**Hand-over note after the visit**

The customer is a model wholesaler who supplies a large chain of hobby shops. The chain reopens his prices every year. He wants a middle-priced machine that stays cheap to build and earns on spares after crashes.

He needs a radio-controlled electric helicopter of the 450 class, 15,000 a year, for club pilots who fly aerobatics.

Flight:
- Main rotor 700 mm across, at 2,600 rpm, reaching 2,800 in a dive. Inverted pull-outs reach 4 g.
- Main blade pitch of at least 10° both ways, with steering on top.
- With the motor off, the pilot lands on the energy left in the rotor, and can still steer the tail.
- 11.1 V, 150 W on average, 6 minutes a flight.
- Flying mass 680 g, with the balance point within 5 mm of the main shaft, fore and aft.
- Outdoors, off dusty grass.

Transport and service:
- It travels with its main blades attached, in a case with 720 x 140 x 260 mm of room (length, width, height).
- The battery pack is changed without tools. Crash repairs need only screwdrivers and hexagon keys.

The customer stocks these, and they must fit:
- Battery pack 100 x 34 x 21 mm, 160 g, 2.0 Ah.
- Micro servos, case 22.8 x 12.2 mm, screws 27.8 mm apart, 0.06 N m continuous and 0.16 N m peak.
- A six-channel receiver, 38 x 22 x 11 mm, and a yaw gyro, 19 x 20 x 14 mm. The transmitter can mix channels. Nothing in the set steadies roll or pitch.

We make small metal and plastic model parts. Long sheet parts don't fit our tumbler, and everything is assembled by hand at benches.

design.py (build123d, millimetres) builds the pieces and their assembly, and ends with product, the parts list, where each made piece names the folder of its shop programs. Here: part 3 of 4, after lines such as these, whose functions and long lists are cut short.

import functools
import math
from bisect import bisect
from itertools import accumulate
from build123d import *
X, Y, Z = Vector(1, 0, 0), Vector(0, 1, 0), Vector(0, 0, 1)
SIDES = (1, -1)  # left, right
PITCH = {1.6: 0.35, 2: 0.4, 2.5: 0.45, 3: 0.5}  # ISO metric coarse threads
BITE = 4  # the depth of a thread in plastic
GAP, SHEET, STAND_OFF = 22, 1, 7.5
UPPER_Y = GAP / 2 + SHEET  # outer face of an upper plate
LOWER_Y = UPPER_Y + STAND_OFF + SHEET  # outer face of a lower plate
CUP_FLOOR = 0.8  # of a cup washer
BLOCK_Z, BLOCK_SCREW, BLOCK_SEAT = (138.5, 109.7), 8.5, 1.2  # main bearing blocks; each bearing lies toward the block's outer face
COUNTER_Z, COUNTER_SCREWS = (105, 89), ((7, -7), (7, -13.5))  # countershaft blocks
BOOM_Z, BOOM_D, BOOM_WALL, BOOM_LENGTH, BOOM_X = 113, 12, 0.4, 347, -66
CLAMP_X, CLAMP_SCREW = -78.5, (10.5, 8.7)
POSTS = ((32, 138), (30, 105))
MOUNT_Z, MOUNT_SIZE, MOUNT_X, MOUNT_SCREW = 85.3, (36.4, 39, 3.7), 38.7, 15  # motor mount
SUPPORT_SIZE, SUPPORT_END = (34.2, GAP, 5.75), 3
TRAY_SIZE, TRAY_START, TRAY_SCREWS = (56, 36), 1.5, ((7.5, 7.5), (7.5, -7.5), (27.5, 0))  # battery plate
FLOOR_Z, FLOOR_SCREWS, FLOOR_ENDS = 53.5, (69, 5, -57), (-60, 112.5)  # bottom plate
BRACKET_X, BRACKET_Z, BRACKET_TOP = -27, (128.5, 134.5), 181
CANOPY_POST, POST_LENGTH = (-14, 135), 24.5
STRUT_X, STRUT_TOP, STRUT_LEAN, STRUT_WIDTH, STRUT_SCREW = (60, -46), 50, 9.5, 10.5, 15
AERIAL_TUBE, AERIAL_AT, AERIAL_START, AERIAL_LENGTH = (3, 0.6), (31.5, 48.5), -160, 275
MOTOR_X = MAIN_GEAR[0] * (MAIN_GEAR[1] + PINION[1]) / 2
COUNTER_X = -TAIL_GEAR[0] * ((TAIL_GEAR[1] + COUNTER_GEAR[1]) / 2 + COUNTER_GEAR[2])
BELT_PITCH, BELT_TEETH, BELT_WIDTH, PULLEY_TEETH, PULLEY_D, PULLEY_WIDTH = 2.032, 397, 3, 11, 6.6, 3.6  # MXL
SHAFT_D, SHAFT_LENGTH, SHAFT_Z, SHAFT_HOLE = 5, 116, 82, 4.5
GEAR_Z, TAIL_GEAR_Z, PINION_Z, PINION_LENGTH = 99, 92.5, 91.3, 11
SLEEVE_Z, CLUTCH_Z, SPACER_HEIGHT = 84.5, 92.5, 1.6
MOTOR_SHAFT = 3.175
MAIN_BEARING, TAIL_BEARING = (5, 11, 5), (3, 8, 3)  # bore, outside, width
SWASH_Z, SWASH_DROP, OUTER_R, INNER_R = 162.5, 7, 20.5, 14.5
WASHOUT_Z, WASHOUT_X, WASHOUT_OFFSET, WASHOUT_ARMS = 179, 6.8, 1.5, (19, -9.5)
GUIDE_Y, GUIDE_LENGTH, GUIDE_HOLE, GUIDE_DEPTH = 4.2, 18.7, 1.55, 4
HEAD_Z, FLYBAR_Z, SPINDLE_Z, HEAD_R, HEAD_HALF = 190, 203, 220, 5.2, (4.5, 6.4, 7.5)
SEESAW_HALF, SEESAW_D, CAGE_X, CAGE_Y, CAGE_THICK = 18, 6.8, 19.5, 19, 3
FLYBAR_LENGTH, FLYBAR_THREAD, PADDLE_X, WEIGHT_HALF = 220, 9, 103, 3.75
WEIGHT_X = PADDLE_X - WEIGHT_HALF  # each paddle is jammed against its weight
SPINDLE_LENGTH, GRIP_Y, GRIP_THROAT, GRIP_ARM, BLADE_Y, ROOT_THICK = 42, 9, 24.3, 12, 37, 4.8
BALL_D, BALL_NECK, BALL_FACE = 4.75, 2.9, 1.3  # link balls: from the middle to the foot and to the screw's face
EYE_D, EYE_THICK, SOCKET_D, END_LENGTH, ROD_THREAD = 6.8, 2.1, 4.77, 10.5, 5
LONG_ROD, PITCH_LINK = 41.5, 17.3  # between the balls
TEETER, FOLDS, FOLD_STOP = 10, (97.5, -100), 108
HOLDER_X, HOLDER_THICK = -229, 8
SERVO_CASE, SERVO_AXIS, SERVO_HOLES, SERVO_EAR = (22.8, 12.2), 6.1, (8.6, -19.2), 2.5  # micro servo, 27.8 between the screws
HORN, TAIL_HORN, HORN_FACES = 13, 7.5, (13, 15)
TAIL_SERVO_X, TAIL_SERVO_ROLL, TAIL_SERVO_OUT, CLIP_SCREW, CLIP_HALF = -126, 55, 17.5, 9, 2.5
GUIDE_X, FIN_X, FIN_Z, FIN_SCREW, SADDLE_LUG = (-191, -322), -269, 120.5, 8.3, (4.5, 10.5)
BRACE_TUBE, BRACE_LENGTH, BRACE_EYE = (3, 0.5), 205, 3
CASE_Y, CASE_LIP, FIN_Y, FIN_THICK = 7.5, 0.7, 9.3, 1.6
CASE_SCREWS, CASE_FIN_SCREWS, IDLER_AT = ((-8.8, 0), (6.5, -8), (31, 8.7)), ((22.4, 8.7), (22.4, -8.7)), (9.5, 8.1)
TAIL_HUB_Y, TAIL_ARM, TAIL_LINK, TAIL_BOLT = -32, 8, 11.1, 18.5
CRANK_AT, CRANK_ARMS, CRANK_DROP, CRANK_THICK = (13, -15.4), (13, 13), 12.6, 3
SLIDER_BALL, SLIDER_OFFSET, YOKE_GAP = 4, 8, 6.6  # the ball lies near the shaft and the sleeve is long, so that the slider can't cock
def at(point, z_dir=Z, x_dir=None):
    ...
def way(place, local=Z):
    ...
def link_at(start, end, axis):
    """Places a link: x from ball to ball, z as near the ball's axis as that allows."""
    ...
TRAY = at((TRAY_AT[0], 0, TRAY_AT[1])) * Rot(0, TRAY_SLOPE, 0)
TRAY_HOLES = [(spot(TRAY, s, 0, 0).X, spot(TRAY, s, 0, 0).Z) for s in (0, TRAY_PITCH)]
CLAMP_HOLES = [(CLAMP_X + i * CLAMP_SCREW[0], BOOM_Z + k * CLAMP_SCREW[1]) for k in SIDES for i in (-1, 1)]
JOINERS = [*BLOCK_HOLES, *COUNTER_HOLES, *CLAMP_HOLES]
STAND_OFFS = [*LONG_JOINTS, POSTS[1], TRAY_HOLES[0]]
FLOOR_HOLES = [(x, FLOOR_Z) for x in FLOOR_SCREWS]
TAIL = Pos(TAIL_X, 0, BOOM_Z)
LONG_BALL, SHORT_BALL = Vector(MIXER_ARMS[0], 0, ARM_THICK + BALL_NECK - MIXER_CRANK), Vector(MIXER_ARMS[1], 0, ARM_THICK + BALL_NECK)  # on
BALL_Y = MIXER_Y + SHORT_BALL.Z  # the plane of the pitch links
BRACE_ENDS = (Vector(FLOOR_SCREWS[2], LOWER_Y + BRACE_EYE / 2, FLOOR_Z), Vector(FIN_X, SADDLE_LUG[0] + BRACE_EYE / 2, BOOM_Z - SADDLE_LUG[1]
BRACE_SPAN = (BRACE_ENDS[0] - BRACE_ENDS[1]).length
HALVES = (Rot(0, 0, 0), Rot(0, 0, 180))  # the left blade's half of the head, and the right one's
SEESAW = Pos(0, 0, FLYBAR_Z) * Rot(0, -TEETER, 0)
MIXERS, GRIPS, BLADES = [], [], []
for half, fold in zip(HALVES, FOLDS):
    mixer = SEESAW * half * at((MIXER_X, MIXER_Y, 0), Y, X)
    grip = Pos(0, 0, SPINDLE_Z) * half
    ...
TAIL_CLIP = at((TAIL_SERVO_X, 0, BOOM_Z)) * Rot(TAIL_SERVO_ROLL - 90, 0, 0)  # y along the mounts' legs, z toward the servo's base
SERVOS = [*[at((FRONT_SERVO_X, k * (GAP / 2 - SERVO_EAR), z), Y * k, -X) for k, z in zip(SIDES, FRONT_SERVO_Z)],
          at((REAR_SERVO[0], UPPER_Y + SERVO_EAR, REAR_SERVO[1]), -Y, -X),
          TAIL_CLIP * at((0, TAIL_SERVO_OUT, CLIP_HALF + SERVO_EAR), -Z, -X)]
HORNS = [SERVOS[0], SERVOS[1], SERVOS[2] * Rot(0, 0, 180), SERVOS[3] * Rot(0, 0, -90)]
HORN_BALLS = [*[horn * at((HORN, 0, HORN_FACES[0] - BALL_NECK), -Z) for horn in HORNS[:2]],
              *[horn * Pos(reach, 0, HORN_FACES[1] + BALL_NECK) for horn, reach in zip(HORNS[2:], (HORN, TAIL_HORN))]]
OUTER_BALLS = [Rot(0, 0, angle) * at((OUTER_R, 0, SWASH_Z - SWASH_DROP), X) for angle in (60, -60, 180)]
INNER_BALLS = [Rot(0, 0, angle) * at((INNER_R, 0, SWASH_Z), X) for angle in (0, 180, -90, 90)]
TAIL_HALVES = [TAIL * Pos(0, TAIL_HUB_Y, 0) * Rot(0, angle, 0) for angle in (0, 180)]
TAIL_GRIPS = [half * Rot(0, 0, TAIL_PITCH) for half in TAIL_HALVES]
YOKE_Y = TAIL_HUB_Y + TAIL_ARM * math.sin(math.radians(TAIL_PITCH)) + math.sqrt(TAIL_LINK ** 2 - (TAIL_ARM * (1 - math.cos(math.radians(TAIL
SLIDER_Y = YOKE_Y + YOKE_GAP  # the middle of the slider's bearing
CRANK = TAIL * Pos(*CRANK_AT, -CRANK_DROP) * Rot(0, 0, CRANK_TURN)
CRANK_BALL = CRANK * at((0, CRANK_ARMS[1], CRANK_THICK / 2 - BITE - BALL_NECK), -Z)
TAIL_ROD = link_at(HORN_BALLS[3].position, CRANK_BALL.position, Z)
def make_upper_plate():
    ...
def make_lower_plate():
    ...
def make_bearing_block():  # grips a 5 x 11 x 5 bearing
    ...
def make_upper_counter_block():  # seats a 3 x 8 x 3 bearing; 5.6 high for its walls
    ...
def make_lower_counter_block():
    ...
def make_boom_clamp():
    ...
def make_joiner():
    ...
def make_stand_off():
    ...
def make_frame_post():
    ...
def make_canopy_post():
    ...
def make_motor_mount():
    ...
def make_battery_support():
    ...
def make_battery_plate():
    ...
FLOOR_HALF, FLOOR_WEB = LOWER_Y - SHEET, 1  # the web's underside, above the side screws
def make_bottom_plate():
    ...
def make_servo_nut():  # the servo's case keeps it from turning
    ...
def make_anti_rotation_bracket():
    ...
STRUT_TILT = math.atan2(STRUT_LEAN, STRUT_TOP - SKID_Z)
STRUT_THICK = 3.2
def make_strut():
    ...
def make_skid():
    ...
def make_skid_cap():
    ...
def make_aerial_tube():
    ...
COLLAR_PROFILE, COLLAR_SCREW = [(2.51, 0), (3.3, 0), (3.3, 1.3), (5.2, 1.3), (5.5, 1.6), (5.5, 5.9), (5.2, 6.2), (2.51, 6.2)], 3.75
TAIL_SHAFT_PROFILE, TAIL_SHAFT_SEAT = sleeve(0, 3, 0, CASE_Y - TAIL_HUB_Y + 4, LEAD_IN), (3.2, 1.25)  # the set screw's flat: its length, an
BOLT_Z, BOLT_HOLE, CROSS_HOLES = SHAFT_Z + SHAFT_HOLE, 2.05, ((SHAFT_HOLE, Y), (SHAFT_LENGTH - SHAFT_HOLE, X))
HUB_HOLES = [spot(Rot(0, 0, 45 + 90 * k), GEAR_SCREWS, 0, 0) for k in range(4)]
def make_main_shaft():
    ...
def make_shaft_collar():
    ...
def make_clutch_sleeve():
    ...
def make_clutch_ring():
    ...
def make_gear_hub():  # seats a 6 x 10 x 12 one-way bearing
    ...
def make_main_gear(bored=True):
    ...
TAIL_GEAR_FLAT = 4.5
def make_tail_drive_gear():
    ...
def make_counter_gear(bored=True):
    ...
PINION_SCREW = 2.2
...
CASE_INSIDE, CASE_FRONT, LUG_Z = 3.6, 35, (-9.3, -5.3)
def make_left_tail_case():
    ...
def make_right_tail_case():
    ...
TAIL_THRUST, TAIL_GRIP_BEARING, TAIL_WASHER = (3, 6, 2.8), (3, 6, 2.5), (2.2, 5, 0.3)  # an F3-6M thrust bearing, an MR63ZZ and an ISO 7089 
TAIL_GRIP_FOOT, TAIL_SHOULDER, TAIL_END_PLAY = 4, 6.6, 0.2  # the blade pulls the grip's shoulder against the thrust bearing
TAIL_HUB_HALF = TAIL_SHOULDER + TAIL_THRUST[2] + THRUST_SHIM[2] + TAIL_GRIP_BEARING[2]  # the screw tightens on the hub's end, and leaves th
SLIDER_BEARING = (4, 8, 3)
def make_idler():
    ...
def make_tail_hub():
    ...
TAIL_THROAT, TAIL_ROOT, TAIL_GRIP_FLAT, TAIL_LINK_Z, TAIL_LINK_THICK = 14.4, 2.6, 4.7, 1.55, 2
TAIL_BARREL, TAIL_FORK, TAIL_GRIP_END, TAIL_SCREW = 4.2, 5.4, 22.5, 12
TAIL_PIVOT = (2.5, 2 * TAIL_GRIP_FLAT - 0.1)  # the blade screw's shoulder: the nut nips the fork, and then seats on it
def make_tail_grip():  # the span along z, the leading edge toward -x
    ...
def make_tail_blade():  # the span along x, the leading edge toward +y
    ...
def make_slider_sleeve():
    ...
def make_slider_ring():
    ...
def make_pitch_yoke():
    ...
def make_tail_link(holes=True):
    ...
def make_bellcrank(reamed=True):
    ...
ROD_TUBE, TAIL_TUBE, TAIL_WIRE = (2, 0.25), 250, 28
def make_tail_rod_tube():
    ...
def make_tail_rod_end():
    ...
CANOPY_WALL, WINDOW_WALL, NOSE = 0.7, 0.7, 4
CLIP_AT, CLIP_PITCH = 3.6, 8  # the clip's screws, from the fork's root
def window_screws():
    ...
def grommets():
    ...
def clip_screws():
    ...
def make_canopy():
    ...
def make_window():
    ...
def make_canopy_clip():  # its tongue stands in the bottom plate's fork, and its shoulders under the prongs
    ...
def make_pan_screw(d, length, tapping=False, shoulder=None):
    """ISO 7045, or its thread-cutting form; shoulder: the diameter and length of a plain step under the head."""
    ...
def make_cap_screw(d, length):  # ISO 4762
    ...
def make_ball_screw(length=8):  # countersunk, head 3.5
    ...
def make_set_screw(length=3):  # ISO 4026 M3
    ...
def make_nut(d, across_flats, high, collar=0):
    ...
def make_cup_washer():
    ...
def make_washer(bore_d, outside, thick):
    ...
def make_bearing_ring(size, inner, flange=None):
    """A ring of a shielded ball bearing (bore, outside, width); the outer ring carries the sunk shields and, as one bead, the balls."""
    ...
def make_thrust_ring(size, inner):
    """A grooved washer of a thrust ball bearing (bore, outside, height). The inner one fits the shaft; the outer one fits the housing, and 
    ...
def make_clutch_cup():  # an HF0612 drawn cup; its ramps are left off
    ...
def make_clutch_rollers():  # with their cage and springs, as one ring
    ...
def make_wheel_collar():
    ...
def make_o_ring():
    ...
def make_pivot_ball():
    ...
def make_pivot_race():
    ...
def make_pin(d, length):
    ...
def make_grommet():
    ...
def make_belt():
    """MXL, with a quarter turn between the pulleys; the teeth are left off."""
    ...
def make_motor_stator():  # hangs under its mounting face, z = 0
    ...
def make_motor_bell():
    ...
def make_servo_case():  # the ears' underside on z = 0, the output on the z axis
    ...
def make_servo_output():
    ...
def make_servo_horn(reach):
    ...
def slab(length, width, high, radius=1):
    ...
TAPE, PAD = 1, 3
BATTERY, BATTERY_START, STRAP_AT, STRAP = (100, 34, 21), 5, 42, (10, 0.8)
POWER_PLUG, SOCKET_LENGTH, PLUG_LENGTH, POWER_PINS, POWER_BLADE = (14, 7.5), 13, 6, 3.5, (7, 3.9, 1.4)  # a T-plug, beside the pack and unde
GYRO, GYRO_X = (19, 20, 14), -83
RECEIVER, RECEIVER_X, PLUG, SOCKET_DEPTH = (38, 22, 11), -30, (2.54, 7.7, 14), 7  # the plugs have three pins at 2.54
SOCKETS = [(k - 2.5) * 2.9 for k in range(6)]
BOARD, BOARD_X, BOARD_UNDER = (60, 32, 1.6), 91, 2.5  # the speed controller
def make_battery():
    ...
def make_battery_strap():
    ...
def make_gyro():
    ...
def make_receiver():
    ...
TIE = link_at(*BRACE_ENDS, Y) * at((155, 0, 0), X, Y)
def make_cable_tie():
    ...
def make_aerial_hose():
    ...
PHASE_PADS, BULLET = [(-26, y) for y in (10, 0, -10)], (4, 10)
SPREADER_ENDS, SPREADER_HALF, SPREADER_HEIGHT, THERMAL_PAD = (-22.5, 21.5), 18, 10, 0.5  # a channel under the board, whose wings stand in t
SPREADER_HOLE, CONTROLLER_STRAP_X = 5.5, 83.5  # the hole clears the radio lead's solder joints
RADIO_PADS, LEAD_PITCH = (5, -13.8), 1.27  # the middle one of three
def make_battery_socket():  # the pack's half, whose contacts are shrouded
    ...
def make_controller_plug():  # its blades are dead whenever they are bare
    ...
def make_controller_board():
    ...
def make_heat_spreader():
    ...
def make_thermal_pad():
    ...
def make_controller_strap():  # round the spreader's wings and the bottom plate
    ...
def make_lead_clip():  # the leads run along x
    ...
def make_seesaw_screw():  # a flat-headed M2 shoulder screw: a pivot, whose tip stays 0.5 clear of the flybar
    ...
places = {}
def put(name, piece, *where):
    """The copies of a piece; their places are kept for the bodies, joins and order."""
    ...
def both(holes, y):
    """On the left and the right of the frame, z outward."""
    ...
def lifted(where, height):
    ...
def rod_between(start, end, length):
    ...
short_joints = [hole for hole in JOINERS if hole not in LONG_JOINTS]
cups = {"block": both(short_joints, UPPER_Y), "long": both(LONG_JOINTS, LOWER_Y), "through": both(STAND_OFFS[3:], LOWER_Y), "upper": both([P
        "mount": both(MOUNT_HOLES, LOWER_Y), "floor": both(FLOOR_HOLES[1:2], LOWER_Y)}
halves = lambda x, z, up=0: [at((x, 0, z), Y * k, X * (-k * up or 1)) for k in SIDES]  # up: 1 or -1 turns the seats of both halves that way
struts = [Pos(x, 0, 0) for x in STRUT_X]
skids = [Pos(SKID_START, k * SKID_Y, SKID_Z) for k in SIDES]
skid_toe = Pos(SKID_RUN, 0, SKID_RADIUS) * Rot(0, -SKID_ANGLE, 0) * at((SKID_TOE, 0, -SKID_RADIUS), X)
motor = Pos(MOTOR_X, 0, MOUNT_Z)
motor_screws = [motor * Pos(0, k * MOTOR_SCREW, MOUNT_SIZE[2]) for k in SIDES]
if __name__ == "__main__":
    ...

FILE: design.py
    tray_top = TRAY * Pos(0, 0, SUPPORT_SIZE[2] / 2)
    battery = tray_top * Pos(BATTERY_START, 0, SHEET + PAD)
    main_bearings = [Pos(0, 0, z + up * BLOCK_SEAT - MAIN_BEARING[2] / 2) for z, up in zip(BLOCK_Z, SIDES)]
    counter_bearings = [Pos(COUNTER_X, 0, z - TAIL_BEARING[2] / 2) for z in COUNTER_Z]
    tail_bearings = [TAIL * at(Y * k * (CASE_Y - CASE_LIP - TAIL_BEARING[2]), Y * k) for k in SIDES]
    pulleys = [Pos(COUNTER_X, 0, BOOM_Z), TAIL * at((0, 0, 0), Y)]
    cross_bolts = [at((0, TAIL_GEAR_FLAT + 0.05, BOLT_Z), Y, Z), at((HEAD_HALF[0], 0, FLYBAR_Z + HEAD_BOLT), X)]
    spindle = [Pos(0, 0, SPINDLE_Z) * half * at((0, 0, 0), Y) for half in HALVES]
    grip_bearings = [end * Pos(0, 0, y) for y in (GRIP_Y, SPINDLE_LENGTH / 2 - GRIP_BEARING[2]) for end in spindle]
    seesaw_pivots = [at((0, k * (HEAD_HALF[1] + SEESAW_FLANGE[1]), FLYBAR_Z), Y * k) for k in SIDES]
    flybar_ends = [SEESAW * half * at((0, 0, 0), X, Y) for half in HALVES]
    washouts = [half * at((WASHOUT_X, -WASHOUT_OFFSET, WASHOUT_Z), X, Y) for half in HALVES]
    arm_bearings = [arm * Pos(0, 0, z) for z in (0, SMALL_BEARING[2] + ARM_RIB) for arm in (*MIXERS, *washouts, CRANK * at((0, 0, CRANK_DROP + LUG_Z[0]), -Z))]
    long_balls, short_balls = ([mixer * Pos(ball) for mixer in MIXERS] for ball in (LONG_BALL, SHORT_BALL))
    grip_balls = [grip * at((-GRIP_ARM, BALL_Y, 0), -Y) for grip in GRIPS]
    washout_balls = [arm * at((WASHOUT_ARMS[0], 0, -BALL_NECK), -Z) for arm in washouts]
    cage_rods = [end * Pos(CAGE_Y, 0, 0) for end in flybar_ends]
    radius_pins = [arm * at((WASHOUT_ARMS[1], 0, -WASHOUT_X), -Z) for arm in washouts]
    slider = TAIL * at((0, SLIDER_Y, 0), Y, -Z)
    slider_ball = slider * at((SLIDER_OFFSET, 0, 0), X)
    balls = [*OUTER_BALLS[:2], *INNER_BALLS, *long_balls, *short_balls, *grip_balls, *washout_balls, CRANK_BALL, *HORN_BALLS]
    rods = [*zip(HORN_BALLS[:3], OUTER_BALLS), *zip(INNER_BALLS, long_balls), (HORN_BALLS[3], CRANK_BALL)]

    link_ends = [link_at(a.position, b.position, way(a)) for pair in rods for a, b in (pair, pair[::-1])]
    yoke_pins = [half * Pos(TAIL_ARM, YOKE_Y - TAIL_HUB_Y, TAIL_LINK_Z) for half in TAIL_HALVES]
    grip_pins = [grip * Pos(TAIL_ARM, 0, TAIL_LINK_Z) for grip in TAIL_GRIPS]
    clips = [TAIL_CLIP * at((-x, 0, 0), X, Y) for x in SERVO_HOLES]
    rod_at = lambda x: TAIL_ROD.position + way(TAIL_ROD, X) * ((x - TAIL_ROD.position.X) / way(TAIL_ROD, X).X)
    braces = [[Vector(p.X, k * p.Y, p.Z) for p in BRACE_ENDS] for k in SIDES]
    brace_ends = [link_at(a, b, Y * k * turn) for k, pair in zip(SIDES, braces) for (a, b), turn in ((pair, 1), (pair[::-1], -1))]
    receiver = Pos(RECEIVER_X, 0, FLOOR_Z + 2.5 + TAPE)
    plugs = [receiver * at((SOCKET_DEPTH - RECEIVER[0] / 2, y, RECEIVER[2] / 2), -X, Y) for y in SOCKETS]
    gyro = at((GYRO_X, 0, BOOM_Z - 11.8), -Z, X)
    board = Pos(BOARD_X, 0, FLOOR_Z + 2.5 + BOARD_UNDER)
    power_plug = battery * Pos(STRAP_AT - BATTERY_START + 2, (BATTERY[1] + POWER_PLUG[1]) / 2, BATTERY[2] / 2)
    spreader = board * Pos(0, 0, -THERMAL_PAD - SHEET)
    lead_clips = [at((x, -y, z), -Y, X) for x, y, z in ((-8, UPPER_Y, 123), (-44, UPPER_Y, 119), (46, LOWER_Y, 54.5), (25, LOWER_Y, 54.5))]
    (left_screw, left_normal), (right_screw, right_normal) = clip_screws()
    under_clip = (left_normal + right_normal).normalized()
    canopy_clip = at((left_screw + right_screw) / 2 - under_clip * CANOPY_WALL, -under_clip, X - under_clip * under_clip.X)
    bullets = [board * Pos(x, y, BOARD[2]) for x, y in PHASE_PADS]
    ear_screws = [*[servo * at((x, 0, SERVO_EAR + SHEET), Z, X) for servo in SERVOS[:2] for x in SERVO_HOLES], *[SERVOS[2] * at((x, 0, 0), -Z, X) for x in SERVO_HOLES]]
    tapping = lambda length: make_pan_screw(2, length, True)
    ring = make_bearing_ring

    assembly = Compound(children=[
        *put("Upper plate", make_upper_plate(), *[at((0, y, 0), -Y, X) for y in (UPPER_Y, -GAP / 2)]),  # Upper plate
        *put("Lower plate", make_lower_plate(), *[at((0, y, 0), -Y, X) for y in (LOWER_Y, -FLOOR_HALF)]),  # Lower plate
        *put("Bearing block", make_bearing_block(), *[half for z, up in zip(BLOCK_Z, SIDES) for half in halves(0, z, up)]),  # Bearing block
        *put("Upper counter block", make_upper_counter_block(), *halves(COUNTER_X, COUNTER_Z[0])),  # Upper counter block
        *put("Lower counter block", make_lower_counter_block(), *halves(COUNTER_X, COUNTER_Z[1])),  # Lower counter block
        *put("Boom clamp", make_boom_clamp(), *halves(CLAMP_X, BOOM_Z)),  # Boom clamp
        *put("Joiner", make_joiner(), *[at((x, 0, z), Y, X) for x, z in JOINERS]),  # Joiner
        *put("Stand-off", make_stand_off(), *both(STAND_OFFS, UPPER_Y)),  # Stand-off
        *put("Frame post", make_frame_post(), *[at((x, 0, z), Y) for x, z in POSTS]),  # Frame post
        *put("Canopy post", make_canopy_post(), *both([CANOPY_POST], UPPER_Y)),  # Canopy post
        *put("Motor mount", make_motor_mount(), Pos(MOUNT_X, 0, MOUNT_Z)),  # Motor mount
        *put("Battery support", make_battery_support(), TRAY),  # Battery support
        *put("Battery plate", make_battery_plate(), tray_top),  # Battery plate
        *put("Bottom plate", make_bottom_plate(), Pos(0, 0, FLOOR_Z)),  # Bottom plate
        *put("Anti-rotation bracket", make_anti_rotation_bracket(), at((BRACKET_X, 0, 0), -X, Z)),  # Anti-rotation bracket
        *put("Cup washer", make_cup_washer(), *[cup for group in cups.values() for cup in group]),  # Cup washer
        *put("Block screw", tapping(8), *lifted(cups["block"] + cups["floor"], CUP_FLOOR)),  # Block screw
        *put("Long block screw", tapping(16), *lifted(cups["long"], CUP_FLOOR)),  # Long block screw
        *put("Stand-off screw, thread lock", make_pan_screw(2, 14), *lifted(cups["through"], CUP_FLOOR)),  # Stand-off screw, thread lock
        *put("Frame screw, thread lock", make_pan_screw(2, 6), *lifted(cups["upper"] + cups["mount"], CUP_FLOOR)),  # Frame screw, thread lock
        *put("Plate screw", tapping(6), *both(FLOOR_HOLES[:1], LOWER_Y), *both([(BRACKET_X, z) for z in BRACKET_Z], UPPER_Y)),  # Plate screw
        *put("Post screw, thread lock", make_pan_screw(2, 6), *[place * at((0, 0, -SHEET), -Z) for place in both([CANOPY_POST], UPPER_Y)]),  # Post screw, thread lock
        *put("Tray screw, thread lock", make_pan_screw(2, 4), *[tray_top * Pos(x, y, SHEET) for x, y in TRAY_SCREWS]),  # Tray screw, thread lock
        *put("Strut", make_strut(), *struts),  # Strut
        *put("Strut screw", tapping(8), *[strut * at((0, k * STRUT_SCREW, STRUT_TOP - STRUT_THICK * math.cos(STRUT_TILT)), -Z) for strut in struts for k in SIDES]),  # Strut screw
        *put("Skid", make_skid(), *skids),  # Skid
        *put("Skid cap", make_skid_cap(), *[skid * end for end in (at((0, 0, 0), -X), skid_toe) for skid in skids]),  # Skid cap
        *put("Aerial tube", make_aerial_tube(), at((AERIAL_START, *AERIAL_AT), X)),  # Aerial tube

        *put("Motor stator", make_motor_stator(), motor),  # Motor stator
        *put("Motor bell", make_motor_bell(), motor),  # Motor bell
        *put("Motor washer", make_washer(2.7, 6, 0.5), *motor_screws),  # Motor washer
        *put("Motor screw, thread lock", make_cap_screw(2.5, 8), *lifted(motor_screws, 0.5)),  # Motor screw, thread lock
        *put("Pinion", make_pinion(), Pos(MOTOR_X, 0, PINION_Z)),  # Pinion
        *put("Main shaft", make_main_shaft(), Pos(0, 0, SHAFT_Z)),  # Main shaft
        *put("Main bearing outer", ring(MAIN_BEARING, False), *main_bearings),  # Main bearing outer
        *put("Main bearing inner", ring(MAIN_BEARING, True), *main_bearings),  # Main bearing inner
        *put("Shaft collar", make_shaft_collar(), main_bearings[0] * Pos(0, 0, 5)),  # Shaft collar
        *put("Main gear", make_main_gear(), Pos(0, 0, GEAR_Z)),  # Main gear
        *put("Gear hub", make_gear_hub(), Pos(0, 0, GEAR_Z - 3)),  # Gear hub
        *put("Hub screw, thread lock", make_pan_screw(2, 4), *[Pos(hole + Z * (GEAR_Z + 1)) for hole in HUB_HOLES]),  # Hub screw, thread lock
        *put("One-way bearing cup", make_clutch_cup(), Pos(0, 0, CLUTCH_Z)),  # One-way bearing cup
        *put("One-way bearing rollers", make_clutch_rollers(), Pos(0, 0, CLUTCH_Z)),  # One-way bearing rollers
        *put("Clutch sleeve", make_clutch_sleeve(), Pos(0, 0, SLEEVE_Z)),  # Clutch sleeve
        *put("Clutch ring", make_clutch_ring(), Pos(0, 0, CLUTCH_Z - SPACER_HEIGHT)),  # Clutch ring
        *put("Tail drive gear", make_tail_drive_gear(), Pos(0, 0, TAIL_GEAR_Z)),  # Tail drive gear
        *put("Cross bolt", make_cap_screw(2, 12), *cross_bolts),  # Cross bolt
        *put("Cross bolt nut, thread lock", make_nut(2, 4, 1.6), *[Rot(0, 0, 180) * bolt * Pos(0, 0, -sunk) for bolt, sunk in zip(cross_bolts, (0, NUT_SINK))]),  # Cross bolt nut, thread lock
        *put("Countershaft", make_countershaft(), counter_bearings[1]),  # Countershaft
        *put("Counter gear", make_counter_gear(), Pos(COUNTER_X, 0, TAIL_GEAR_Z - 0.25) * Rot(0, 0, 180)),  # Counter gear
        *put("Shaft bearing outer", ring(TAIL_BEARING, False), *counter_bearings, *tail_bearings),  # Shaft bearing outer
        *put("Shaft bearing inner", ring(TAIL_BEARING, True), *counter_bearings, *tail_bearings),  # Shaft bearing inner
        *put("Pulley", make_pulley(), *pulleys),  # Pulley
        *put("Pulley flange", make_pulley_flange(), *[pulley * at(Z * k * PULLEY_WIDTH / 2, Z * k) for pulley in pulleys for k in SIDES]),  # Pulley flange
        *put("Tail belt", make_belt(), pulleys[0]),  # Tail belt

        *put("Head block", make_head_block(), Pos(0, 0, FLYBAR_Z)),  # Head block
        *put("Head button", make_head_button(), Pos(0, 0, SPINDLE_Z + HEAD_R)),  # Head button
        *put("Button screw, thread lock", make_cap_screw(2, 6), Pos(0, 0, SPINDLE_Z + HEAD_R + 3)),  # Button screw, thread lock
        *put("Guide pin", make_pin(1.5, GUIDE_LENGTH), *[at((0, k * GUIDE_Y, HEAD_Z + GUIDE_DEPTH), -Z) for k in SIDES]),  # Guide pin
        *put("Damper O-ring", make_o_ring(), *[end * Pos(0, 0, HEAD_HALF[2] - depth) for depth in (3, 1) for end in spindle]),  # Damper O-ring
        *put("Spindle", make_spindle(), spindle[0]),  # Spindle
        *put("Spindle spacer", make_spindle_spacer(), *lifted(spindle, HEAD_HALF[2])),  # Spindle spacer
        *put("Spindle washer", make_washer(2.05, 6, 0.6), *lifted(spindle, SPINDLE_LENGTH / 2)),  # Spindle washer
        *put("Spindle screw, thread lock", make_cap_screw(2, 5), *lifted(spindle, SPINDLE_LENGTH / 2 + 0.6)),  # Spindle screw, thread lock
        *put("Grip bearing outer", ring(GRIP_BEARING, False), *grip_bearings),  # Grip bearing outer
        *put("Grip bearing inner", ring(GRIP_BEARING, True), *grip_bearings),  # Grip bearing inner
        *put("Grip thrust bearing outer", make_thrust_ring(GRIP_THRUST, False), *lifted(spindle, GRIP_SHOULDER)),  # Grip thrust bearing outer
        *put("Grip thrust bearing inner", make_thrust_ring(GRIP_THRUST, True), *lifted(spindle, GRIP_SHOULDER)),  # Grip thrust bearing inner
        *put("Thrust shim", make_washer(*THRUST_SHIM), *lifted(spindle, GRIP_SHOULDER + GRIP_THRUST[2]), *lifted(TAIL_HALVES, TAIL_SHOULDER + TAIL_THRUST[2])),  # Thrust shim
        *put("Blade grip", make_blade_grip(), *GRIPS),  # Blade grip
        *put("Main rotor blade", make_main_blade(), *BLADES),  # Main rotor blade
        *put("Root plate", make_root_plate(), *[blade * at(Z * k * (ROOT_THICK / 2 - ROOT_PLATE), Z * k, X) for k in SIDES for blade in BLADES]),  # Root plate
        *put("Root bush", make_root_bush(), *BLADES),  # Root bush
        *put("Nose weight", make_nose_weight(), *[blade * Pos(sum(NOSE_SPAN) / 2, NOSE_Y, NOSE_Z) for blade in BLADES]),  # Nose weight
        *put("Nose filler", make_nose_filler(), *BLADES),  # Nose filler
        *put("Blade bolt", make_cap_screw(3, 16), *[grip * Pos(0, BLADE_Y, GRIP_FLAT) for grip in GRIPS]),  # Blade bolt
        *put("Blade lock nut", make_nut(3, 5.5, 2.4, 1.6), *[grip * at((0, BLADE_Y, -GRIP_FLAT), -Z, X) for grip in GRIPS]),  # Blade lock nut
        *put("Seesaw", make_seesaw(), SEESAW),  # Seesaw
        *put("Seesaw bearing outer", ring(SEESAW_BEARING, False, SEESAW_FLANGE), *lifted(seesaw_pivots, -SEESAW_BEARING[2])),  # Seesaw bearing outer
        *put("Seesaw bearing inner", ring(SEESAW_BEARING, True), *lifted(seesaw_pivots, -SEESAW_BEARING[2])),  # Seesaw bearing inner
        *put("Seesaw screw, thread lock", make_seesaw_screw(), *seesaw_pivots),  # Seesaw screw, thread lock
        *put("Mixing arm", make_mixing_arm(), *MIXERS),  # Mixing arm
        *put("Washout arm", make_washout_arm(), *washouts),  # Washout arm
        *put("Arm bearing outer", ring(SMALL_BEARING, False), *arm_bearings),  # Arm bearing outer
        *put("Arm bearing inner", ring(SMALL_BEARING, True), *arm_bearings),  # Arm bearing inner
        *put("Arm shim", make_washer(2.05, 3.5, ARM_RIB), *lifted(arm_bearings[:5], SMALL_BEARING[2])),  # Arm shim
        *put("Arm screw", make_pan_screw(2, ARM_HUB + BITE), *lifted(arm_bearings[5:], SMALL_BEARING[2])),  # Arm screw
        *put("Flybar", make_flybar(), flybar_ends[0] * Pos(0, 0, -FLYBAR_LENGTH / 2)),  # Flybar
        *put("Flybar bearing outer", ring(SMALL_BEARING, False), *lifted(flybar_ends, SEESAW_HALF - SMALL_BEARING[2])),  # Flybar bearing outer
        *put("Flybar bearing inner", ring(SMALL_BEARING, True), *lifted(flybar_ends, SEESAW_HALF - SMALL_BEARING[2])),  # Flybar bearing inner
        *put("Cage arm", make_cage_arm(), *lifted(flybar_ends, CAGE_X)),  # Cage arm
        *put("Cage rod", make_cage_rod(), *cage_rods),  # Cage rod
        *put("Cage screw, thread lock", make_pan_screw(2, 6), *[end * Pos(k * CAGE_Y, 0, CAGE_X + CAGE_THICK) for end in flybar_ends for k in SIDES]),  # Cage screw, thread lock
        *put("Flybar weight", make_flybar_weight(), *[end * at((0, 0, WEIGHT_X), Z, Y) for end in flybar_ends]),  # Flybar weight
        *put("Paddle", make_paddle(), *[SEESAW * half * Pos(PADDLE_X, 0, 0) for half in HALVES]),  # Paddle
        *put("Set screw, thread lock", make_set_screw(), at((MOTOR_X - MOTOR_SHAFT / 2 - 3, 0, PINION_Z + PINION_SCREW), -X), main_bearings[0] * at((SHAFT_D / 2 + 3, 0, 5 + COLLAR_SCREW), X),
             *[end * at((0, 4, WEIGHT_X), Y) for end in flybar_ends], TAIL_HALVES[0] * at((TAIL_SHAFT_SEAT[1] + 3, 0, 0), X),
             *[end * at((0, 4, CAGE_X + CAGE_SCREW), Y) for end in flybar_ends]),  # Set screw, thread lock
        *put("Cage collar", make_wheel_collar(), *lifted(flybar_ends, CAGE_X + CAGE_SCREW)),  # Cage collar
        *put("Washout base", make_washout_base(), Pos(0, 0, WASHOUT_Z)),  # Washout base
        *put("Radius link", make_radius_link(), *[link_at(ball.position, pin.position, way(ball)) for ball, pin in zip(INNER_BALLS[2:], radius_pins)]),  # Radius link
        *put("Radius link screw", make_pan_screw(1.6, RADIUS_BARREL + BITE, False, (2, RADIUS_BARREL + 0.1)), *lifted(radius_pins, RADIUS_BARREL / 2 + 0.05)),  # Radius link screw
        *put("Pivot ball", make_pivot_ball(), Pos(0, 0, SWASH_Z)),  # Pivot ball
        *put("Pivot race", make_pivot_race(), Pos(0, 0, SWASH_Z)),  # Pivot race
        *put("Inner swash ring", make_inner_swash_ring(), Pos(0, 0, SWASH_Z)),  # Inner swash ring
        *put("Outer swash ring", make_outer_swash_ring(), Pos(0, 0, SWASH_Z - SWASH_DROP)),  # Outer swash ring
        *put("Swash bearing outer", ring(SWASH_BEARING, False), at((0, 0, SWASH_Z + SWASH_BEARING_TOP), -Z)),  # Swash bearing outer
        *put("Swash bearing inner", ring(SWASH_BEARING, True), at((0, 0, SWASH_Z + SWASH_BEARING_TOP), -Z)),  # Swash bearing inner
        *put("Guide ball", make_guide_ball(), OUTER_BALLS[2]),  # Guide ball
        *put("Link ball", make_link_ball(), *balls),  # Link ball
        *put("Ball screw", make_ball_screw(), *lifted(balls[6:15], BALL_FACE)),  # Ball screw
        *put("Swash ball screw, thread lock", make_ball_screw(), *lifted(balls[:6], BALL_FACE)),  # Swash ball screw, thread lock
        *put("Horn ball screw", make_ball_screw(), *lifted(HORN_BALLS, BALL_FACE)),  # Horn ball screw
        *put("Horn ball nut, thread lock", make_nut(2, 4, 1.6), *[ball * at((0, 0, HORN_FACES[0] - HORN_FACES[1] - BALL_NECK), -Z) for ball in HORN_BALLS]),  # Horn ball nut, thread lock
        *put("Link end", make_link_end(), *link_ends),  # Link end
        *put("Left servo rod", make_left_servo_rod(), rod_between(*rods[0], SERVO_RODS[0])),  # Left servo rod
        *put("Right servo rod", make_right_servo_rod(), rod_between(*rods[1], SERVO_RODS[1])),  # Right servo rod
        *put("Rear servo rod", make_rear_servo_rod(), rod_between(*rods[2], SERVO_RODS[2])),  # Rear servo rod
        *put("Mixer rod", make_mixer_rod(), *[rod_between(*pair, rod_for(LONG_ROD)) for pair in rods[3:5]]),  # Mixer rod
        *put("Pitch link", make_pitch_link(), *[link_at(a.position, b.position, way(a)) for a, b in zip(short_balls, grip_balls)]),  # Pitch link
        *put("Cage link", make_cage_link(), *[link_at(a.position, b.position, way(a)) for a, b in zip(washout_balls, cage_rods)]),  # Cage link

        *put("Servo case", make_servo_case(), *SERVOS),  # Servo case
        *put("Servo output", make_servo_output(), *SERVOS),  # Servo output
        *put("Servo horn", make_servo_horn(HORN), *HORNS[:3]),  # Servo horn
        *put("Tail servo horn", make_servo_horn(TAIL_HORN), HORNS[3]),  # Tail servo horn
        *put("Horn screw", tapping(5), *lifted(HORNS, HORN_FACES[1])),  # Horn screw
        *put("Servo screw", tapping(8), *ear_screws),  # Servo screw
        *put("Servo nut", make_servo_nut(), *[screw * at((0, 0, -SERVO_EAR - SHEET), -Z, X) for screw in ear_screws]),  # Servo nut
        *put("Servo mount", make_servo_mount(), *clips),  # Servo mount
        *put("Mount screw", tapping(7), *[clip * at((CLIP_SCREW, CLIP_HALF, 0), Y) for clip in clips], *[SERVOS[3] * at((x, 0, 0), -Z) for x in SERVO_HOLES]),  # Mount screw

        *put("Boom", make_boom(), at((BOOM_X, 0, BOOM_Z), -X, Y)),  # Boom
        *put("Brace", make_brace(), *[at(a + (b - a) * (1 - BRACE_LENGTH / BRACE_SPAN) / 2, b - a) for a, b in braces]),  # Brace
        *put("Brace end", make_brace_end(), *brace_ends),  # Brace end
        *put("Front brace screw", tapping(10), *both(FLOOR_HOLES[2:], LOWER_Y + BRACE_EYE)),  # Front brace screw
        *put("Rear brace screw", tapping(7), *both([(FIN_X, BRACE_ENDS[1].Z)], SADDLE_LUG[0] + BRACE_EYE)),  # Rear brace screw
        *put("Rod guide", make_rod_guide(), *[at((x, 0, BOOM_Z), X, rod_at(x) - Vector(x, 0, BOOM_Z)) for x in GUIDE_X]),  # Rod guide
        *put("Fin saddle", make_fin_saddle(), at((FIN_X, 0, BOOM_Z), X, -Z)),  # Fin saddle
        *put("Horizontal fin", make_horizontal_fin(), Pos(FIN_X, 0, FIN_Z)),  # Horizontal fin
        *put("Fin screw", tapping(10), *[Pos(FIN_X, k * FIN_SCREW, FIN_Z + FIN_THICK) for k in SIDES]),  # Fin screw
        *put("Vertical fin", make_vertical_fin(), TAIL * at((0, FIN_Y + FIN_THICK / 2, 0), -Y, X)),  # Vertical fin
        *put("Long fin screw", tapping(16), *[TAIL * at((x, FIN_Y + FIN_THICK, z), Y) for x, z in CASE_FIN_SCREWS]),  # Long fin screw
        *put("Left tail case", make_left_tail_case(), TAIL),  # Left tail case
        *put("Right tail case", make_right_tail_case(), TAIL),  # Right tail case
        *put("Case screw", tapping(12), *[TAIL * at((x, CASE_Y, z), Y) for x, z in CASE_SCREWS]),  # Case screw
        *put("Idler", make_idler(), TAIL * at((IDLER_AT[0], 0, IDLER_AT[1]), Y)),  # Idler
        *put("Idler pin", make_pin(2, 12), TAIL * at((IDLER_AT[0], -6, IDLER_AT[1]), Y)),  # Idler pin
        *put("Tail shaft", make_tail_shaft(), TAIL * at((0, CASE_Y, 0), -Y, X)),  # Tail shaft
        *put("Tail hub", make_tail_hub(), TAIL_HALVES[0]),  # Tail hub
        *put("Tail grip", make_tail_grip(), *TAIL_GRIPS),  # Tail grip
        *put("Tail thrust bearing outer", make_thrust_ring(TAIL_THRUST, False), *lifted(TAIL_HALVES, TAIL_SHOULDER)),  # Tail thrust bearing outer
        *put("Tail thrust bearing inner", make_thrust_ring(TAIL_THRUST, True), *lifted(TAIL_HALVES, TAIL_SHOULDER)),  # Tail thrust bearing inner
        *put("Tail grip bearing outer", ring(TAIL_GRIP_BEARING, False), *lifted(TAIL_HALVES, TAIL_HUB_HALF - TAIL_GRIP_BEARING[2])),  # Tail grip bearing outer
        *put("Tail grip bearing inner", ring(TAIL_GRIP_BEARING, True), *lifted(TAIL_HALVES, TAIL_HUB_HALF - TAIL_GRIP_BEARING[2])),  # Tail grip bearing inner
        *put("Tail grip washer", make_washer(*TAIL_WASHER), *lifted(TAIL_HALVES, TAIL_HUB_HALF)),  # Tail grip washer
        *put("Tail grip screw, thread lock", make_cap_screw(2, 5), *lifted(TAIL_HALVES, TAIL_HUB_HALF + TAIL_WASHER[2])),  # Tail grip screw, thread lock
        *put("Tail rotor blade", make_tail_blade(), *[grip * at((0, 0, TAIL_BOLT), -Y, Z) for grip in TAIL_GRIPS]),  # Tail rotor blade
        *put("Tail blade screw", make_pan_screw(2, TAIL_SCREW, False, TAIL_PIVOT), *[grip * at((0, -TAIL_GRIP_FLAT, TAIL_BOLT), -Y) for grip in TAIL_GRIPS]),  # Tail blade screw
        *put("Tail blade nut, thread lock", make_nut(2, 4, 1.6), *[grip * at((0, TAIL_GRIP_FLAT, TAIL_BOLT), Y, Z) for grip in TAIL_GRIPS]),  # Tail blade nut, thread lock
        *put("Slider sleeve", make_slider_sleeve(), slider),  # Slider sleeve
        *put("Slider ring", make_slider_ring(), slider),  # Slider ring
        *put("Slider bearing outer", ring(SLIDER_BEARING, False), slider * Pos(0, 0, -SLIDER_BEARING[2] / 2)),  # Slider bearing outer
        *put("Slider bearing inner", ring(SLIDER_BEARING, True), slider * Pos(0, 0, -SLIDER_BEARING[2] / 2)),  # Slider bearing inner
        *put("Pitch yoke", make_pitch_yoke(), TAIL * at((0, YOKE_Y, 0), Y, X)),  # Pitch yoke
        *put("Tail link", make_tail_link(), *[link_at(a.position, b.position, way(a)) for a, b in zip(yoke_pins, grip_pins)]),  # Tail link

        *put("Tail link screw", make_pan_screw(1.6, 5, False, (2, TAIL_LINK_THICK + 0.1)), *lifted(yoke_pins, TAIL_LINK_THICK + 0.05), *[pin * at((0, 0, -0.05), -Z) for pin in grip_pins]),  # Tail link screw
        *put("Bellcrank", make_bellcrank(), CRANK),  # Bellcrank
        *put("Tail rod tube", make_tail_rod_tube(), rod_between(*rods[5], TAIL_TUBE)),  # Tail rod tube
        *put("Tail rod end", make_tail_rod_end(), *[end * at((END_LENGTH - ROD_THREAD, 0, 0), X) for end in link_ends[10:]]),  # Tail rod end

        *put("Canopy", make_canopy(), Pos()),  # Canopy
        *put("Window", make_window(), Pos()),  # Window
        *put("Window screw", make_pan_screw(2, 4, True), *[at(point + normal * (WINDOW_WALL + 0.05), normal) for point, normal in window_screws()]),  # Window screw
        *put("Grommet", make_grommet(), *[at(point, normal) for point, normal in grommets()]),  # Grommet
        *put("Canopy clip", make_canopy_clip(), canopy_clip),  # Canopy clip
        *put("Clip screw", tapping(6), *[canopy_clip * at((0, k * CLIP_PITCH / 2, -CANOPY_WALL), -Z) for k in SIDES]),  # Clip screw
        *put("Blade holder", make_blade_holder(), at((HOLDER_X - HOLDER_THICK / 2, 0, BOOM_Z), X, Y)),  # Blade holder

        *put("Battery", make_battery(), battery),  # Battery
        *put("Battery pad", slab(TRAY_SIZE[0] - 4, 7, PAD), *[tray_top * Pos(TRAY_START + TRAY_SIZE[0] / 2, k * 13.5, SHEET) for k in SIDES]),  # Battery pad
        *put("Battery strap", make_battery_strap(), battery * Pos(STRAP_AT - BATTERY_START, 0, 0)),  # Battery strap
        *put("Controller board", make_controller_board(), board),  # Controller board
        *put("Controller tape", slab(20, 22, TAPE), board * Pos(-11, 0, -BOARD_UNDER)),  # Controller tape
        *put("Heat spreader", make_heat_spreader(), spreader),  # Heat spreader
        *put("Thermal pad", make_thermal_pad(), board * Pos(0, 0, -THERMAL_PAD)),  # Thermal pad
        *put("Controller strap", make_controller_strap(), Pos(CONTROLLER_STRAP_X, 0, FLOOR_Z)),  # Controller strap
        *put("Receiver", make_receiver(), receiver),  # Receiver
        *put("Gyro", make_gyro(), gyro * Pos(0, 0, TAPE)),  # Gyro
        *put("Foam tape", slab(17, 20, TAPE), gyro, receiver * Pos(-6, 0, -TAPE)),  # Foam tape
        *put("Servo plug", slab(*PLUG, 0), *plugs),  # Servo plug
        *put("Cable tie", make_cable_tie(), TIE),  # Cable tie
        *put("Aerial hose", make_aerial_hose(), Pos()),  # Aerial hose
        *put("Motor plug", make_pin(*BULLET), *bullets),  # Motor plug
        *put("Battery socket", make_battery_socket(), power_plug),  # Battery socket
        *put("Controller plug", make_controller_plug(), power_plug),  # Controller plug
        *put("Lead clip", make_lead_clip(), *lead_clips),  # Lead clip
    ])

    def made(material, finish, *names, **more):
        return {name: {"folder": name.lower().replace(" ", "_").replace("-", "_"), "material": material, "finish": finish, **more} for name in names}

    def bought(what, finish, *names, **more):
        return {name: {"bought": what, "finish": finish, **more} for name in names}

    def special_screw(what, name, d, start, end, cuts=True):
        return bought(what, "steel", name, material="steel", threads=[{"male": True, "d": d, "pitch": -PITCH[d] if cuts else PITCH[d], "from": [0, 0, -start], "to": [0, 0, -end]}])

    def bearing(name, size, more="", kind="shielded"):
        grams = {(5, 11, 5): 1.85, (3, 8, 3): 0.65, (3, 8, 3.5): 0.8, (3, 6, 2.5): 0.28, (3, 6, 2.8): 0.35, (2, 5, 2.5): 0.19, (20, 27, 4): 5.4, (4, 8, 3): 0.56}[size]
        return {f"{name} {ring}": {"bought": "{} ball bearing {} x {} x {}".format(kind, *size) + more, "finish": "steel", "material": "bearing steel", "grams": round(grams * share, 2)}
                for ring, share in (("outer", 0.7), ("inner", 0.3))}

    def one(name, *numbers):
        return [f"{name}-{k}" for k in numbers]

    def every(*names):
        return [copy for name in names for copy in one(name, *range(1, len(places[name]) + 1))]

    def place(copy):
        name, _, number = copy.rpartition("-")
        return places[name][int(number) - 1]

    def side(k, *names):
        return [copy for copy in every(*names) if place(copy).position.Y * k > 0]

    def ball_screws(*numbers):
        screws = every("Swash ball screw" + LOCK, "Ball screw", "Horn ball screw")
        return [screws[k - 1] for k in numbers]

    def ball(*numbers):
        return one("Link ball", *numbers) + ball_screws(*numbers)

    def thread(male, d, start, end):
        return {"male": male, "d": d, "pitch": PITCH[d], "from": start, "to": end}

    def rod_threads(length, ends=2):
        return [thread(True, 1.6, Z * z, Z * (z + ROD_THREAD + 1)) for z in (0, length - ROD_THREAD - 1)[:ends]]

    def pairs(first, second, how):
        return [[a, b, how] for a, b in zip(first * (len(second) // len(first)), second * max(len(first) // len(second), 1))] if len(second) >= len(first) else pairs(second, first, how)

    def hinge(name, on, moves, where, turn=None, **more):
        return {"name": name, "type": "hinge", "on": on, "moves": moves, "at": where.position, "axis": way(where), **({"range": turn} if turn else {}), **more}

    def ball_joint(name, on, moves, where, tilt=25):
        return {"name": name, "type": "ball", "on": on, "moves": moves, "at": where.position, "axis": way(where), "range": {"tilt": [-tilt, tilt], "lean": [-tilt, tilt], "turn": [-60, 60]}}

    def ball_loop(first, second, where):
        return {"between": [first, second], "type": "ball", "at": where.position, "axis": way(where)}

    def step(copies, toward, travel=25, **more):
        return {"put": copies, "from": toward, "travel": travel, **more}

    def fit(copies, travel=20, local=Z):
        """Each copy comes in along its own axis; those that come the same way share a step."""
        ways = {}
        for copy in copies:
            ways.setdefault(tuple(round(v, 4) + 0 for v in way(place(copy), local)), []).append(copy)
        return [step(group, toward, travel) for toward, group in ways.items()]

    def rings(name, numbers, local=Z, travel=15):
        return [step(one(f"{name} outer", k) + one(f"{name} inner", k), way(place(f"{name} outer-{k}"), local), travel) for k in numbers]

    def screw_balls(*numbers):
        return [*fit(one("Link ball", *numbers), 6), *fit(ball_screws(*numbers), 8)]

    def group(name, *steps):
        return {"group": name, "steps": list(steps)}

    def first(*copies):
        return {"put": list(copies)}

    def screw_up(k, holes):
        """The cup washers, and then the screws, in these holes on one side of the frame."""
        there = lambda *names: [copy for copy in side(k, *names) if any((place(copy).position - Vector(x, 0, z)).cross(Y).length < 0.1 for x, z in holes)]
        return [step(copies, Y * k) for copies in (there("Cup washer"), there("Block screw", "Long block screw", "Stand-off screw" + LOCK, "Frame screw" + LOCK, "Plate screw")) if copies]

    def rod_group(name, rod, k):
        return group(name, first(rod), *[s for end in one("Link end", 2 * k - 1, 2 * k) for s in fit([end], 10, -X)])

    def cable(d, finish, start, end, *points):
        """start, end: a point and the way in which the cable runs there."""
        line = [Vector(p) for p in (start[0], *points, end[0])]
        ways = [Vector(start[1]), *[(b - p).normalized() + (p - a).normalized() for a, p, b in zip(line, line[1:], line[2:])], Vector(end[1])]
        return {"d": d, "finish": finish, "through": [["frame", p, w.normalized()] for p, w in zip(line, ways)]}

    def lead(start, end, *points):
        """Supply, ground and signal side by side."""
        middle = cable(1, "red plastic", start, end, *points)
        return [{**middle, "finish": finish, "through": [[name, p + w.cross(Y).normalized() * LEAD_PITCH * k, w] for name, p, w in middle["through"]]}
                for k, finish in ((-1, BLACK), (0, "red plastic"), (1, WHITE))]

    def coil(x, z, radius, y0, y1, start, quarters):
        return [(x + radius * math.cos(t := math.radians(start + 90 * k)), y0 + (y1 - y0) * k / quarters, z + radius * math.sin(t)) for k in range(quarters + 1)]

    BLACK, WHITE, GREY, LOCK = "black plastic", "white plastic", "#555f5e anodised", ", thread lock"
    SERVO = "hobby servo micro 9 g with potentiometer, 0.16 N m, 0.12 s per 60 degrees"
    MOTOR = "brushless outrunner motor 2218, 3550 KV, 11.1 V 28 A, shaft 3.175"
    CLUTCH = "one-way roller clutch HF0612, 6 x 10 x 12"
    HANDS, SERVO_NAMES = ("left", "right"), ("left servo", "right servo", "rear servo", "tail servo")
    SET_SCREW = "Set screw" + LOCK
    flying = lambda rotor, left, right, rear, tail: {"main rotor": rotor, "teeter": TEETER, **dict(zip(SERVO_NAMES, (left, -right, rear, tail)))}
    OPENED = {f"{hand} fold": -fold for hand, fold in zip(HANDS, FOLDS)}
    HOLDER_LIFT, BLADE_DROOP = 12, 8.7  # the folded blades hang down, and rise as the flybar is tipped the other way
    LIFTED = {"holder.turn": HOLDER_LIFT, "teeter": 13.7, "left fold": -1, "right fold": 1}
    along_blades = way(Rot(0, HOLDER_LIFT - BLADE_DROOP, 0), -X)

    bodies = {
        "frame": one("Upper plate", 1),
        "main rotor": every("Main shaft", "Main bearing inner", "Shaft collar", "One-way bearing rollers", "Clutch sleeve", "Clutch ring", "Tail drive gear", "Cross bolt",
                            "Cross bolt nut" + LOCK, "Head block", "Head button", "Button screw" + LOCK, "Guide pin", "Damper O-ring", "Spindle", "Spindle spacer", "Spindle washer", "Spindle screw" + LOCK,
                            "Grip bearing inner", "Grip thrust bearing inner", "Seesaw bearing outer") + one("Thrust shim", 1, 2) + one(SET_SCREW, 2),
        "main gear": every("Main gear", "Gear hub", "Hub screw" + LOCK, "One-way bearing cup"),
        "motor": every("Motor bell", "Pinion") + one(SET_SCREW, 1),
        "countershaft": every("Countershaft", "Counter gear") + one("Shaft bearing inner", 1, 2) + one("Pulley", 1) + one("Pulley flange", 1, 2),
        "tail rotor": every("Tail shaft", "Tail hub", "Tail thrust bearing inner", "Tail grip bearing inner", "Tail grip washer", "Tail grip screw" + LOCK) + one("Thrust shim", 3, 4)
                      + one("Shaft bearing inner", 3, 4) + one("Pulley", 2) + one("Pulley flange", 3, 4) + one(SET_SCREW, 5),
        "idler": every("Idler"),
        "seesaw": every("Seesaw", "Seesaw bearing inner", "Seesaw screw" + LOCK, "Flybar bearing outer") + one("Arm bearing inner", 1, 2, 6, 7) + one("Arm shim", 1, 2) + one("Arm screw", 1, 2),
        "flybar": every("Flybar", "Flybar bearing inner", "Cage arm", "Cage rod", "Cage screw" + LOCK, "Cage collar", "Flybar weight", "Paddle") + one(SET_SCREW, 3, 4, 6, 7),
        "washout base": every("Washout base") + one("Arm bearing inner", 3, 4, 8, 9) + one("Arm shim", 3, 4) + one("Arm screw", 3, 4),
        "pivot ball": every("Pivot ball"),
        "inner ring": every("Pivot race", "Inner swash ring", "Swash bearing inner") + ball(3, 4, 5, 6),
        "outer ring": every("Outer swash ring", "Swash bearing outer", "Guide ball") + ball(1, 2),
        "slider": every("Slider sleeve", "Pitch yoke", "Slider bearing inner") + one("Tail link screw", 1, 2),
        "slider ring": every("Slider ring", "Slider bearing outer"),
        "bellcrank": every("Bellcrank") + one("Arm bearing outer", 5, 10) + ball(15),
        "tail servo rod": every("Tail rod tube", "Tail rod end") + one("Link end", 11, 12),
        "holder": every("Blade holder"),
    }
    joints = [
        hinge("main rotor", "frame", "main rotor", at((0, 0, GEAR_Z), -Z), after=OPENED),
        # The clutch locks while the gear drives the rotor clockwise, seen from above; with the motor off, rotor and tail overrun the gear
        hinge("freewheel", "main rotor", "main gear", at((0, 0, GEAR_Z), Z), holds_by=every("One-way bearing cup", "One-way bearing rollers")),
        hinge("motor", "frame", "motor", motor),
        hinge("countershaft", "frame", "countershaft", pulleys[0]),
        hinge("tail rotor", "frame", "tail rotor", TAIL * at((0, 0, 0), -Y)),
        hinge("idler", "frame", "idler", place("Idler-1")),
        hinge("teeter", "main rotor", "seesaw", at((0, 0, FLYBAR_Z), Y), [TEETER - 15, TEETER + 15], after=OPENED, holds_by="load"),
        hinge("flybar pitch", "seesaw", "flybar", flybar_ends[0], [-25, 25]),
        {"name": "washout", "type": "slide", "on": "main rotor", "moves": "washout base", "at": [0, 0, WASHOUT_Z], "axis": Z, "range": [-5, 6]},
        {"name": "collective", "type": "slide", "on": "main rotor", "moves": "pivot ball", "at": [0, 0, SWASH_Z], "axis": Z, "range": [-5, 7]},
        ball_joint("cyclic", "pivot ball", "inner ring", Pos(0, 0, SWASH_Z), 15),
        hinge("swash bearing", "inner ring", "outer ring", Pos(0, 0, SWASH_Z)),
        {"name": "tail slider", "type": "slide", "on": "tail rotor", "moves": "slider", "at": slider.position, "axis": Y, "range": [-3.5, 3.5]},
        hinge("slider bearing", "slider", "slider ring", slider),
        hinge("bellcrank", "frame", "bellcrank", CRANK, [-20, 20]),
        ball_joint("tail servo rod", "tail servo", "tail servo rod", HORN_BALLS[3]),
        # The holder is lifted off the boom with the blades in it, and then drawn off their tips
        {"name": "holder", "type": "turn-slide", "on": "frame", "moves": "holder", "at": [0, 0, SPINDLE_Z], "axis": along_blades, "about": Y, "range": {"slide": [0, 350], "turn": [0, HOLDER_LIFT]},
         "after": {**LIFTED, "holder.slide": 350}, "loose": True},
    ]
    loops = [
        # The guide pin also slides along itself in the bracket's slot, as the swashplate tilts fore and aft
        {"between": ["frame", "outer ring"], "type": "slot", "at": [BRACKET_X, 0, SWASH_Z - SWASH_DROP], "axis": X, "along": Z},
        ball_loop("tail servo rod", "bellcrank", CRANK_BALL),
        {"between": ["bellcrank", "slider ring"], "type": "slot", "at": slider_ball.position, "axis": X, "along": Z},  # a ball that slides in the bellcrank's eye
    ]
    # The swashplate's servos have travel for full cyclic on top of full collective; the transmitter mixes them, and limits each of the two
    for k, (name, turn) in enumerate(zip(SERVO_NAMES, ([-31, 48], [-48, 31], [-32, 45], [-27, 27])), 1):
        bodies[name] = one("Servo output", k) + one("Horn screw", k) + ball(15 + k) + one("Horn ball nut" + LOCK, k) + (one("Servo horn", k) if k < 4 else every("Tail servo horn"))
        joints.append(hinge(name, "frame", name, SERVOS[k - 1], turn, **({"after": OPENED} if k < 4 else {})))
        if k < 4:
            bodies[f"{name} rod"] = every(f"{name} rod".capitalize()) + one("Link end", 2 * k - 1, 2 * k)
            joints.append(ball_joint(f"{name} rod", name, f"{name} rod", HORN_BALLS[k - 1]))
            loops.append(ball_loop(f"{name} rod", "outer ring", OUTER_BALLS[k - 1]))
    for k, (hand, fold) in enumerate(zip(HANDS, FOLDS), 1):
        grip, blade, mixer, washout, radius, rod, pitch_link, cage_link, tail_grip, tail_link = (
            f"{hand} {name}" for name in ("grip", "blade", "mixing arm", "washout arm", "radius link", "mixer rod", "pitch link", "cage link", "tail grip", "tail link"))
        bodies |= {
            grip: one("Blade grip", k) + one("Grip bearing outer", k, k + 2) + one("Grip thrust bearing outer", k) + one("Blade bolt", k) + one("Blade lock nut", k) + ball(10 + k),
            blade: one("Main rotor blade", k) + one("Root plate", k, k + 2) + one("Root bush", k) + one("Nose weight", k) + one("Nose filler", k),
            mixer: one("Mixing arm", k) + one("Arm bearing outer", k, k + 5) + ball(6 + k, 8 + k),
            washout: one("Washout arm", k) + one("Arm bearing outer", k + 2, k + 7) + one("Radius link screw", k) + ball(12 + k),
            radius: one("Radius link", k), pitch_link: one("Pitch link", k), cage_link: one("Cage link", k), tail_link: one("Tail link", k),
            rod: one("Mixer rod", k) + one("Link end", 5 + 2 * k, 6 + 2 * k),
            tail_grip: one("Tail grip", k) + one("Tail grip bearing outer", k) + one("Tail thrust bearing outer", k) + one("Tail rotor blade", k) + one("Tail blade screw", k)
                       + one("Tail blade nut" + LOCK, k) + one("Tail link screw", k + 2),
        }
        joints += [
            hinge(f"{hand} blade pitch", "main rotor", grip, spindle[k - 1] * Pos(0, 0, GRIP_Y), [-30, 30]),
            hinge(f"{hand} fold", grip, blade, BLADES[k - 1], sorted([0, -fold - math.copysign(FOLD_STOP, fold)]), holds_by=[f"Blade grip-{k}", f"Root plate-{k}"]),
            hinge(mixer, "seesaw", mixer, MIXERS[k - 1], [-35, 35]),
            hinge(washout, "washout base", washout, washouts[k - 1], [-35, 35]),
            hinge(radius, washout, radius, radius_pins[k - 1], [-45, 45]),
            ball_joint(rod, "inner ring", rod, INNER_BALLS[k - 1]),
            ball_joint(pitch_link, mixer, pitch_link, short_balls[k - 1]),
            ball_joint(cage_link, washout, cage_link, washout_balls[k - 1]),
            hinge(f"{hand} tail pitch", "tail rotor", tail_grip, TAIL_HALVES[k - 1] * Pos(0, 0, TAIL_SHOULDER), [-30, 30]),
            hinge(tail_link, "slider", tail_link, yoke_pins[k - 1], [-15, 15]),
        ]
        loops += [ball_loop(radius, "inner ring", INNER_BALLS[k + 1]), ball_loop(rod, mixer, long_balls[k - 1]), ball_loop(pitch_link, grip, grip_balls[k - 1]),
                  ball_loop(cage_link, "flybar", cage_rods[k - 1]), {"between": [tail_link, tail_grip], "at": grip_pins[k - 1].position, "axis": way(grip_pins[k - 1])}]
    joints.sort(key=lambda joint: joint["name"] not in SERVO_NAMES)

    blocks = ("Bearing block", "Upper counter block", "Lower counter block", "Boom clamp")
    left_blocks, right_blocks = every(*blocks)[::2], every(*blocks)[1::2]
    clamp_holes, lower_holes = [hole for hole in CLAMP_HOLES if hole in short_joints], STAND_OFFS[:2] + STAND_OFFS[3:]
    upper_holes = [*[hole for hole in short_joints if hole not in clamp_holes], POSTS[0], TRAY_HOLES[1]]
    servo = lambda k: one("Servo case", k) + one("Servo output", k)
    bracket_screws = one("Plate screw", 3, 4, 5, 6)
    order = [
        *[group(f"horn {k}", first(horn), *screw_balls(15 + k), *fit(one("Horn ball nut" + LOCK, k), 5)) for k, horn in enumerate(every("Servo horn", "Tail servo horn"), 1)],
        group("right plate", first("Upper plate-2"), step(servo(2), Y), *fit(one("Servo screw", 3, 4)), step(one("Servo nut", 3, 4), Y), step(one("Canopy post", 2), -Y), *fit(one("Post screw" + LOCK, 2))),
        group("left plate", first("Upper plate-1"), step(servo(1), -Y), step(servo(3), Y), *fit(one("Servo screw", 1, 2, 5, 6)), step(one("Servo nut", 1, 2, 5, 6), -Y), step(one("Canopy post", 1), Y),
              *fit(one("Post screw" + LOCK, 1)), step(["@horn 3"], -Y), *fit(one("Horn screw", 3))),
        group("countershaft", first("Countershaft-1"), step(every("Counter gear"), -Z), *rings("Shaft bearing", [2], -Z), *rings("Shaft bearing", [1], travel=20),
              *[step([copy], Z) for copy in ("Pulley flange-2", "Pulley-1", "Pulley flange-1")]),
        group("gear stack", first("Gear hub-1"), step(every("One-way bearing cup", "One-way bearing rollers"), Z), step(every("Main gear"), Z), *fit(every("Hub screw" + LOCK)), step(every("Clutch sleeve"), Z),
              step(every("Clutch ring"), -Z), step(every("Tail drive gear"), -Z)),
        group("motor", first("Motor stator-1", "Motor bell-1"), step(every("Motor mount"), Z), *fit(every("Motor washer")), *fit(every("Motor screw" + LOCK)), step(every("Pinion"), Z), *fit(one(SET_SCREW, 1), 8)),
        group("landing gear", first("Strut-1"), step(every("Skid"), X, 140), step(one("Strut", 2), -X, 40), *fit(every("Skid cap"), 8)),
        *[group(f"lower plate {n}", first(f"Lower plate-{n}"), step(side(k, "Stand-off"), Y * -k, 10)) for n, k in enumerate(SIDES, 1)],
        group("swashplate", first(*every("Swash bearing outer", "Swash bearing inner")), step(every("Inner swash ring"), Z, 12), step(every("Pivot race", "Pivot ball"), -Z, 15),
              step(every("Outer swash ring"), -Z, 12), *screw_balls(1, 2, 3, 4, 5, 6), *fit(every("Guide ball"), 8)),
        *[group(f"arm {k}", first(arm), *rings("Arm bearing", [k], -Z), *fit(one("Arm shim", k), 8), *rings("Arm bearing", [k + 5]), *screw_balls(*numbers),
                *(fit(one("Radius link", k - 2), 8, -X) + fit(one("Radius link screw", k - 2), 9) if k in (3, 4) else []))
          for k, (arm, numbers) in enumerate(zip(every("Mixing arm", "Washout arm", "Bellcrank"), ((7, 9), (8, 10), (13,), (14,), (15,))), 1)],
        group("washout", first("Washout base-1"), step(["@arm 3"], X), step(["@arm 4"], -X), *fit(one("Arm screw", 3, 4), 10)),
        *[group(f"grip {k}", first(f"Blade grip-{k}"), *rings("Grip bearing", [k], -Z), *screw_balls(10 + k)) for k in (1, 2)],
        *[group(f"cage arm {k}", first(f"Cage arm-{k}"), *fit(one("Cage collar", k), 8)) for k in (1, 2)],
        group("head", first("Head block-1"), *fit(every("Guide pin")), *fit(one("Damper O-ring", 1, 2), 8), *fit(one("Damper O-ring", 3, 4), 8), step(every("Spindle"), Y, 40),
              {"put": every("Seesaw"), "turn": {"at": [0, 0, FLYBAR_Z], "axis": way(SEESAW, X), "angle": 90}, "path": [Z * -0.4, way(SEESAW, X) * 30]},
              *rings("Seesaw bearing", [1, 2]), *fit(every("Seesaw screw" + LOCK), 8), *rings("Flybar bearing", [1, 2]), step(["@arm 1"], Y), step(["@arm 2"], -Y), *fit(one("Arm screw", 1, 2), 10),
              *fit(every("Spindle spacer")), step(["@grip 1"], Y), step(["@grip 2"], -Y), *rings("Grip thrust bearing", [1, 2], travel=35),  # greased, the washer with the wider bore first
              *fit(one("Thrust shim", 1, 2), 32), *rings("Grip bearing", [3, 4], travel=32), *fit(every("Spindle washer"), 30), *fit(every("Spindle screw" + LOCK), 32),
              step(every("Head button"), Z), *fit(every("Button screw" + LOCK)), step(every("Main shaft"), -Z), *fit(one("Cross bolt", 2), 14), *fit(one("Cross bolt nut" + LOCK, 2), 6),
              step(["@washout"], -Z, 115), step(["@swashplate"], -Z, 95), step(every("Shaft collar"), -Z, 75), *fit(one(SET_SCREW, 2), 5),
              *fit(every("Cage link"), 6), *fit(every("Cage rod"), 45),  # each rod goes through its link's eye while the cage is still open
              *fit(every("Flybar"), 140), *[step([f"@cage arm {k}"], way(end), 100) for k, end in enumerate(flybar_ends, 1)], *fit(every("Cage screw" + LOCK), 8), *fit(every("Flybar weight")),
              *fit(one(SET_SCREW, 3, 4, 6, 7), 5), *fit(every("Paddle"), 12, X)),
        group("tail shaft", first("Tail shaft-1"), *[step([copy], Y) for copy in ("Pulley flange-4", "Pulley-2", "Pulley flange-3")]),
        group("slider", first("Slider ring-1"), *rings("Slider bearing", [1]), step(every("Slider sleeve"), Y), step(every("Pitch yoke"), -Y)),
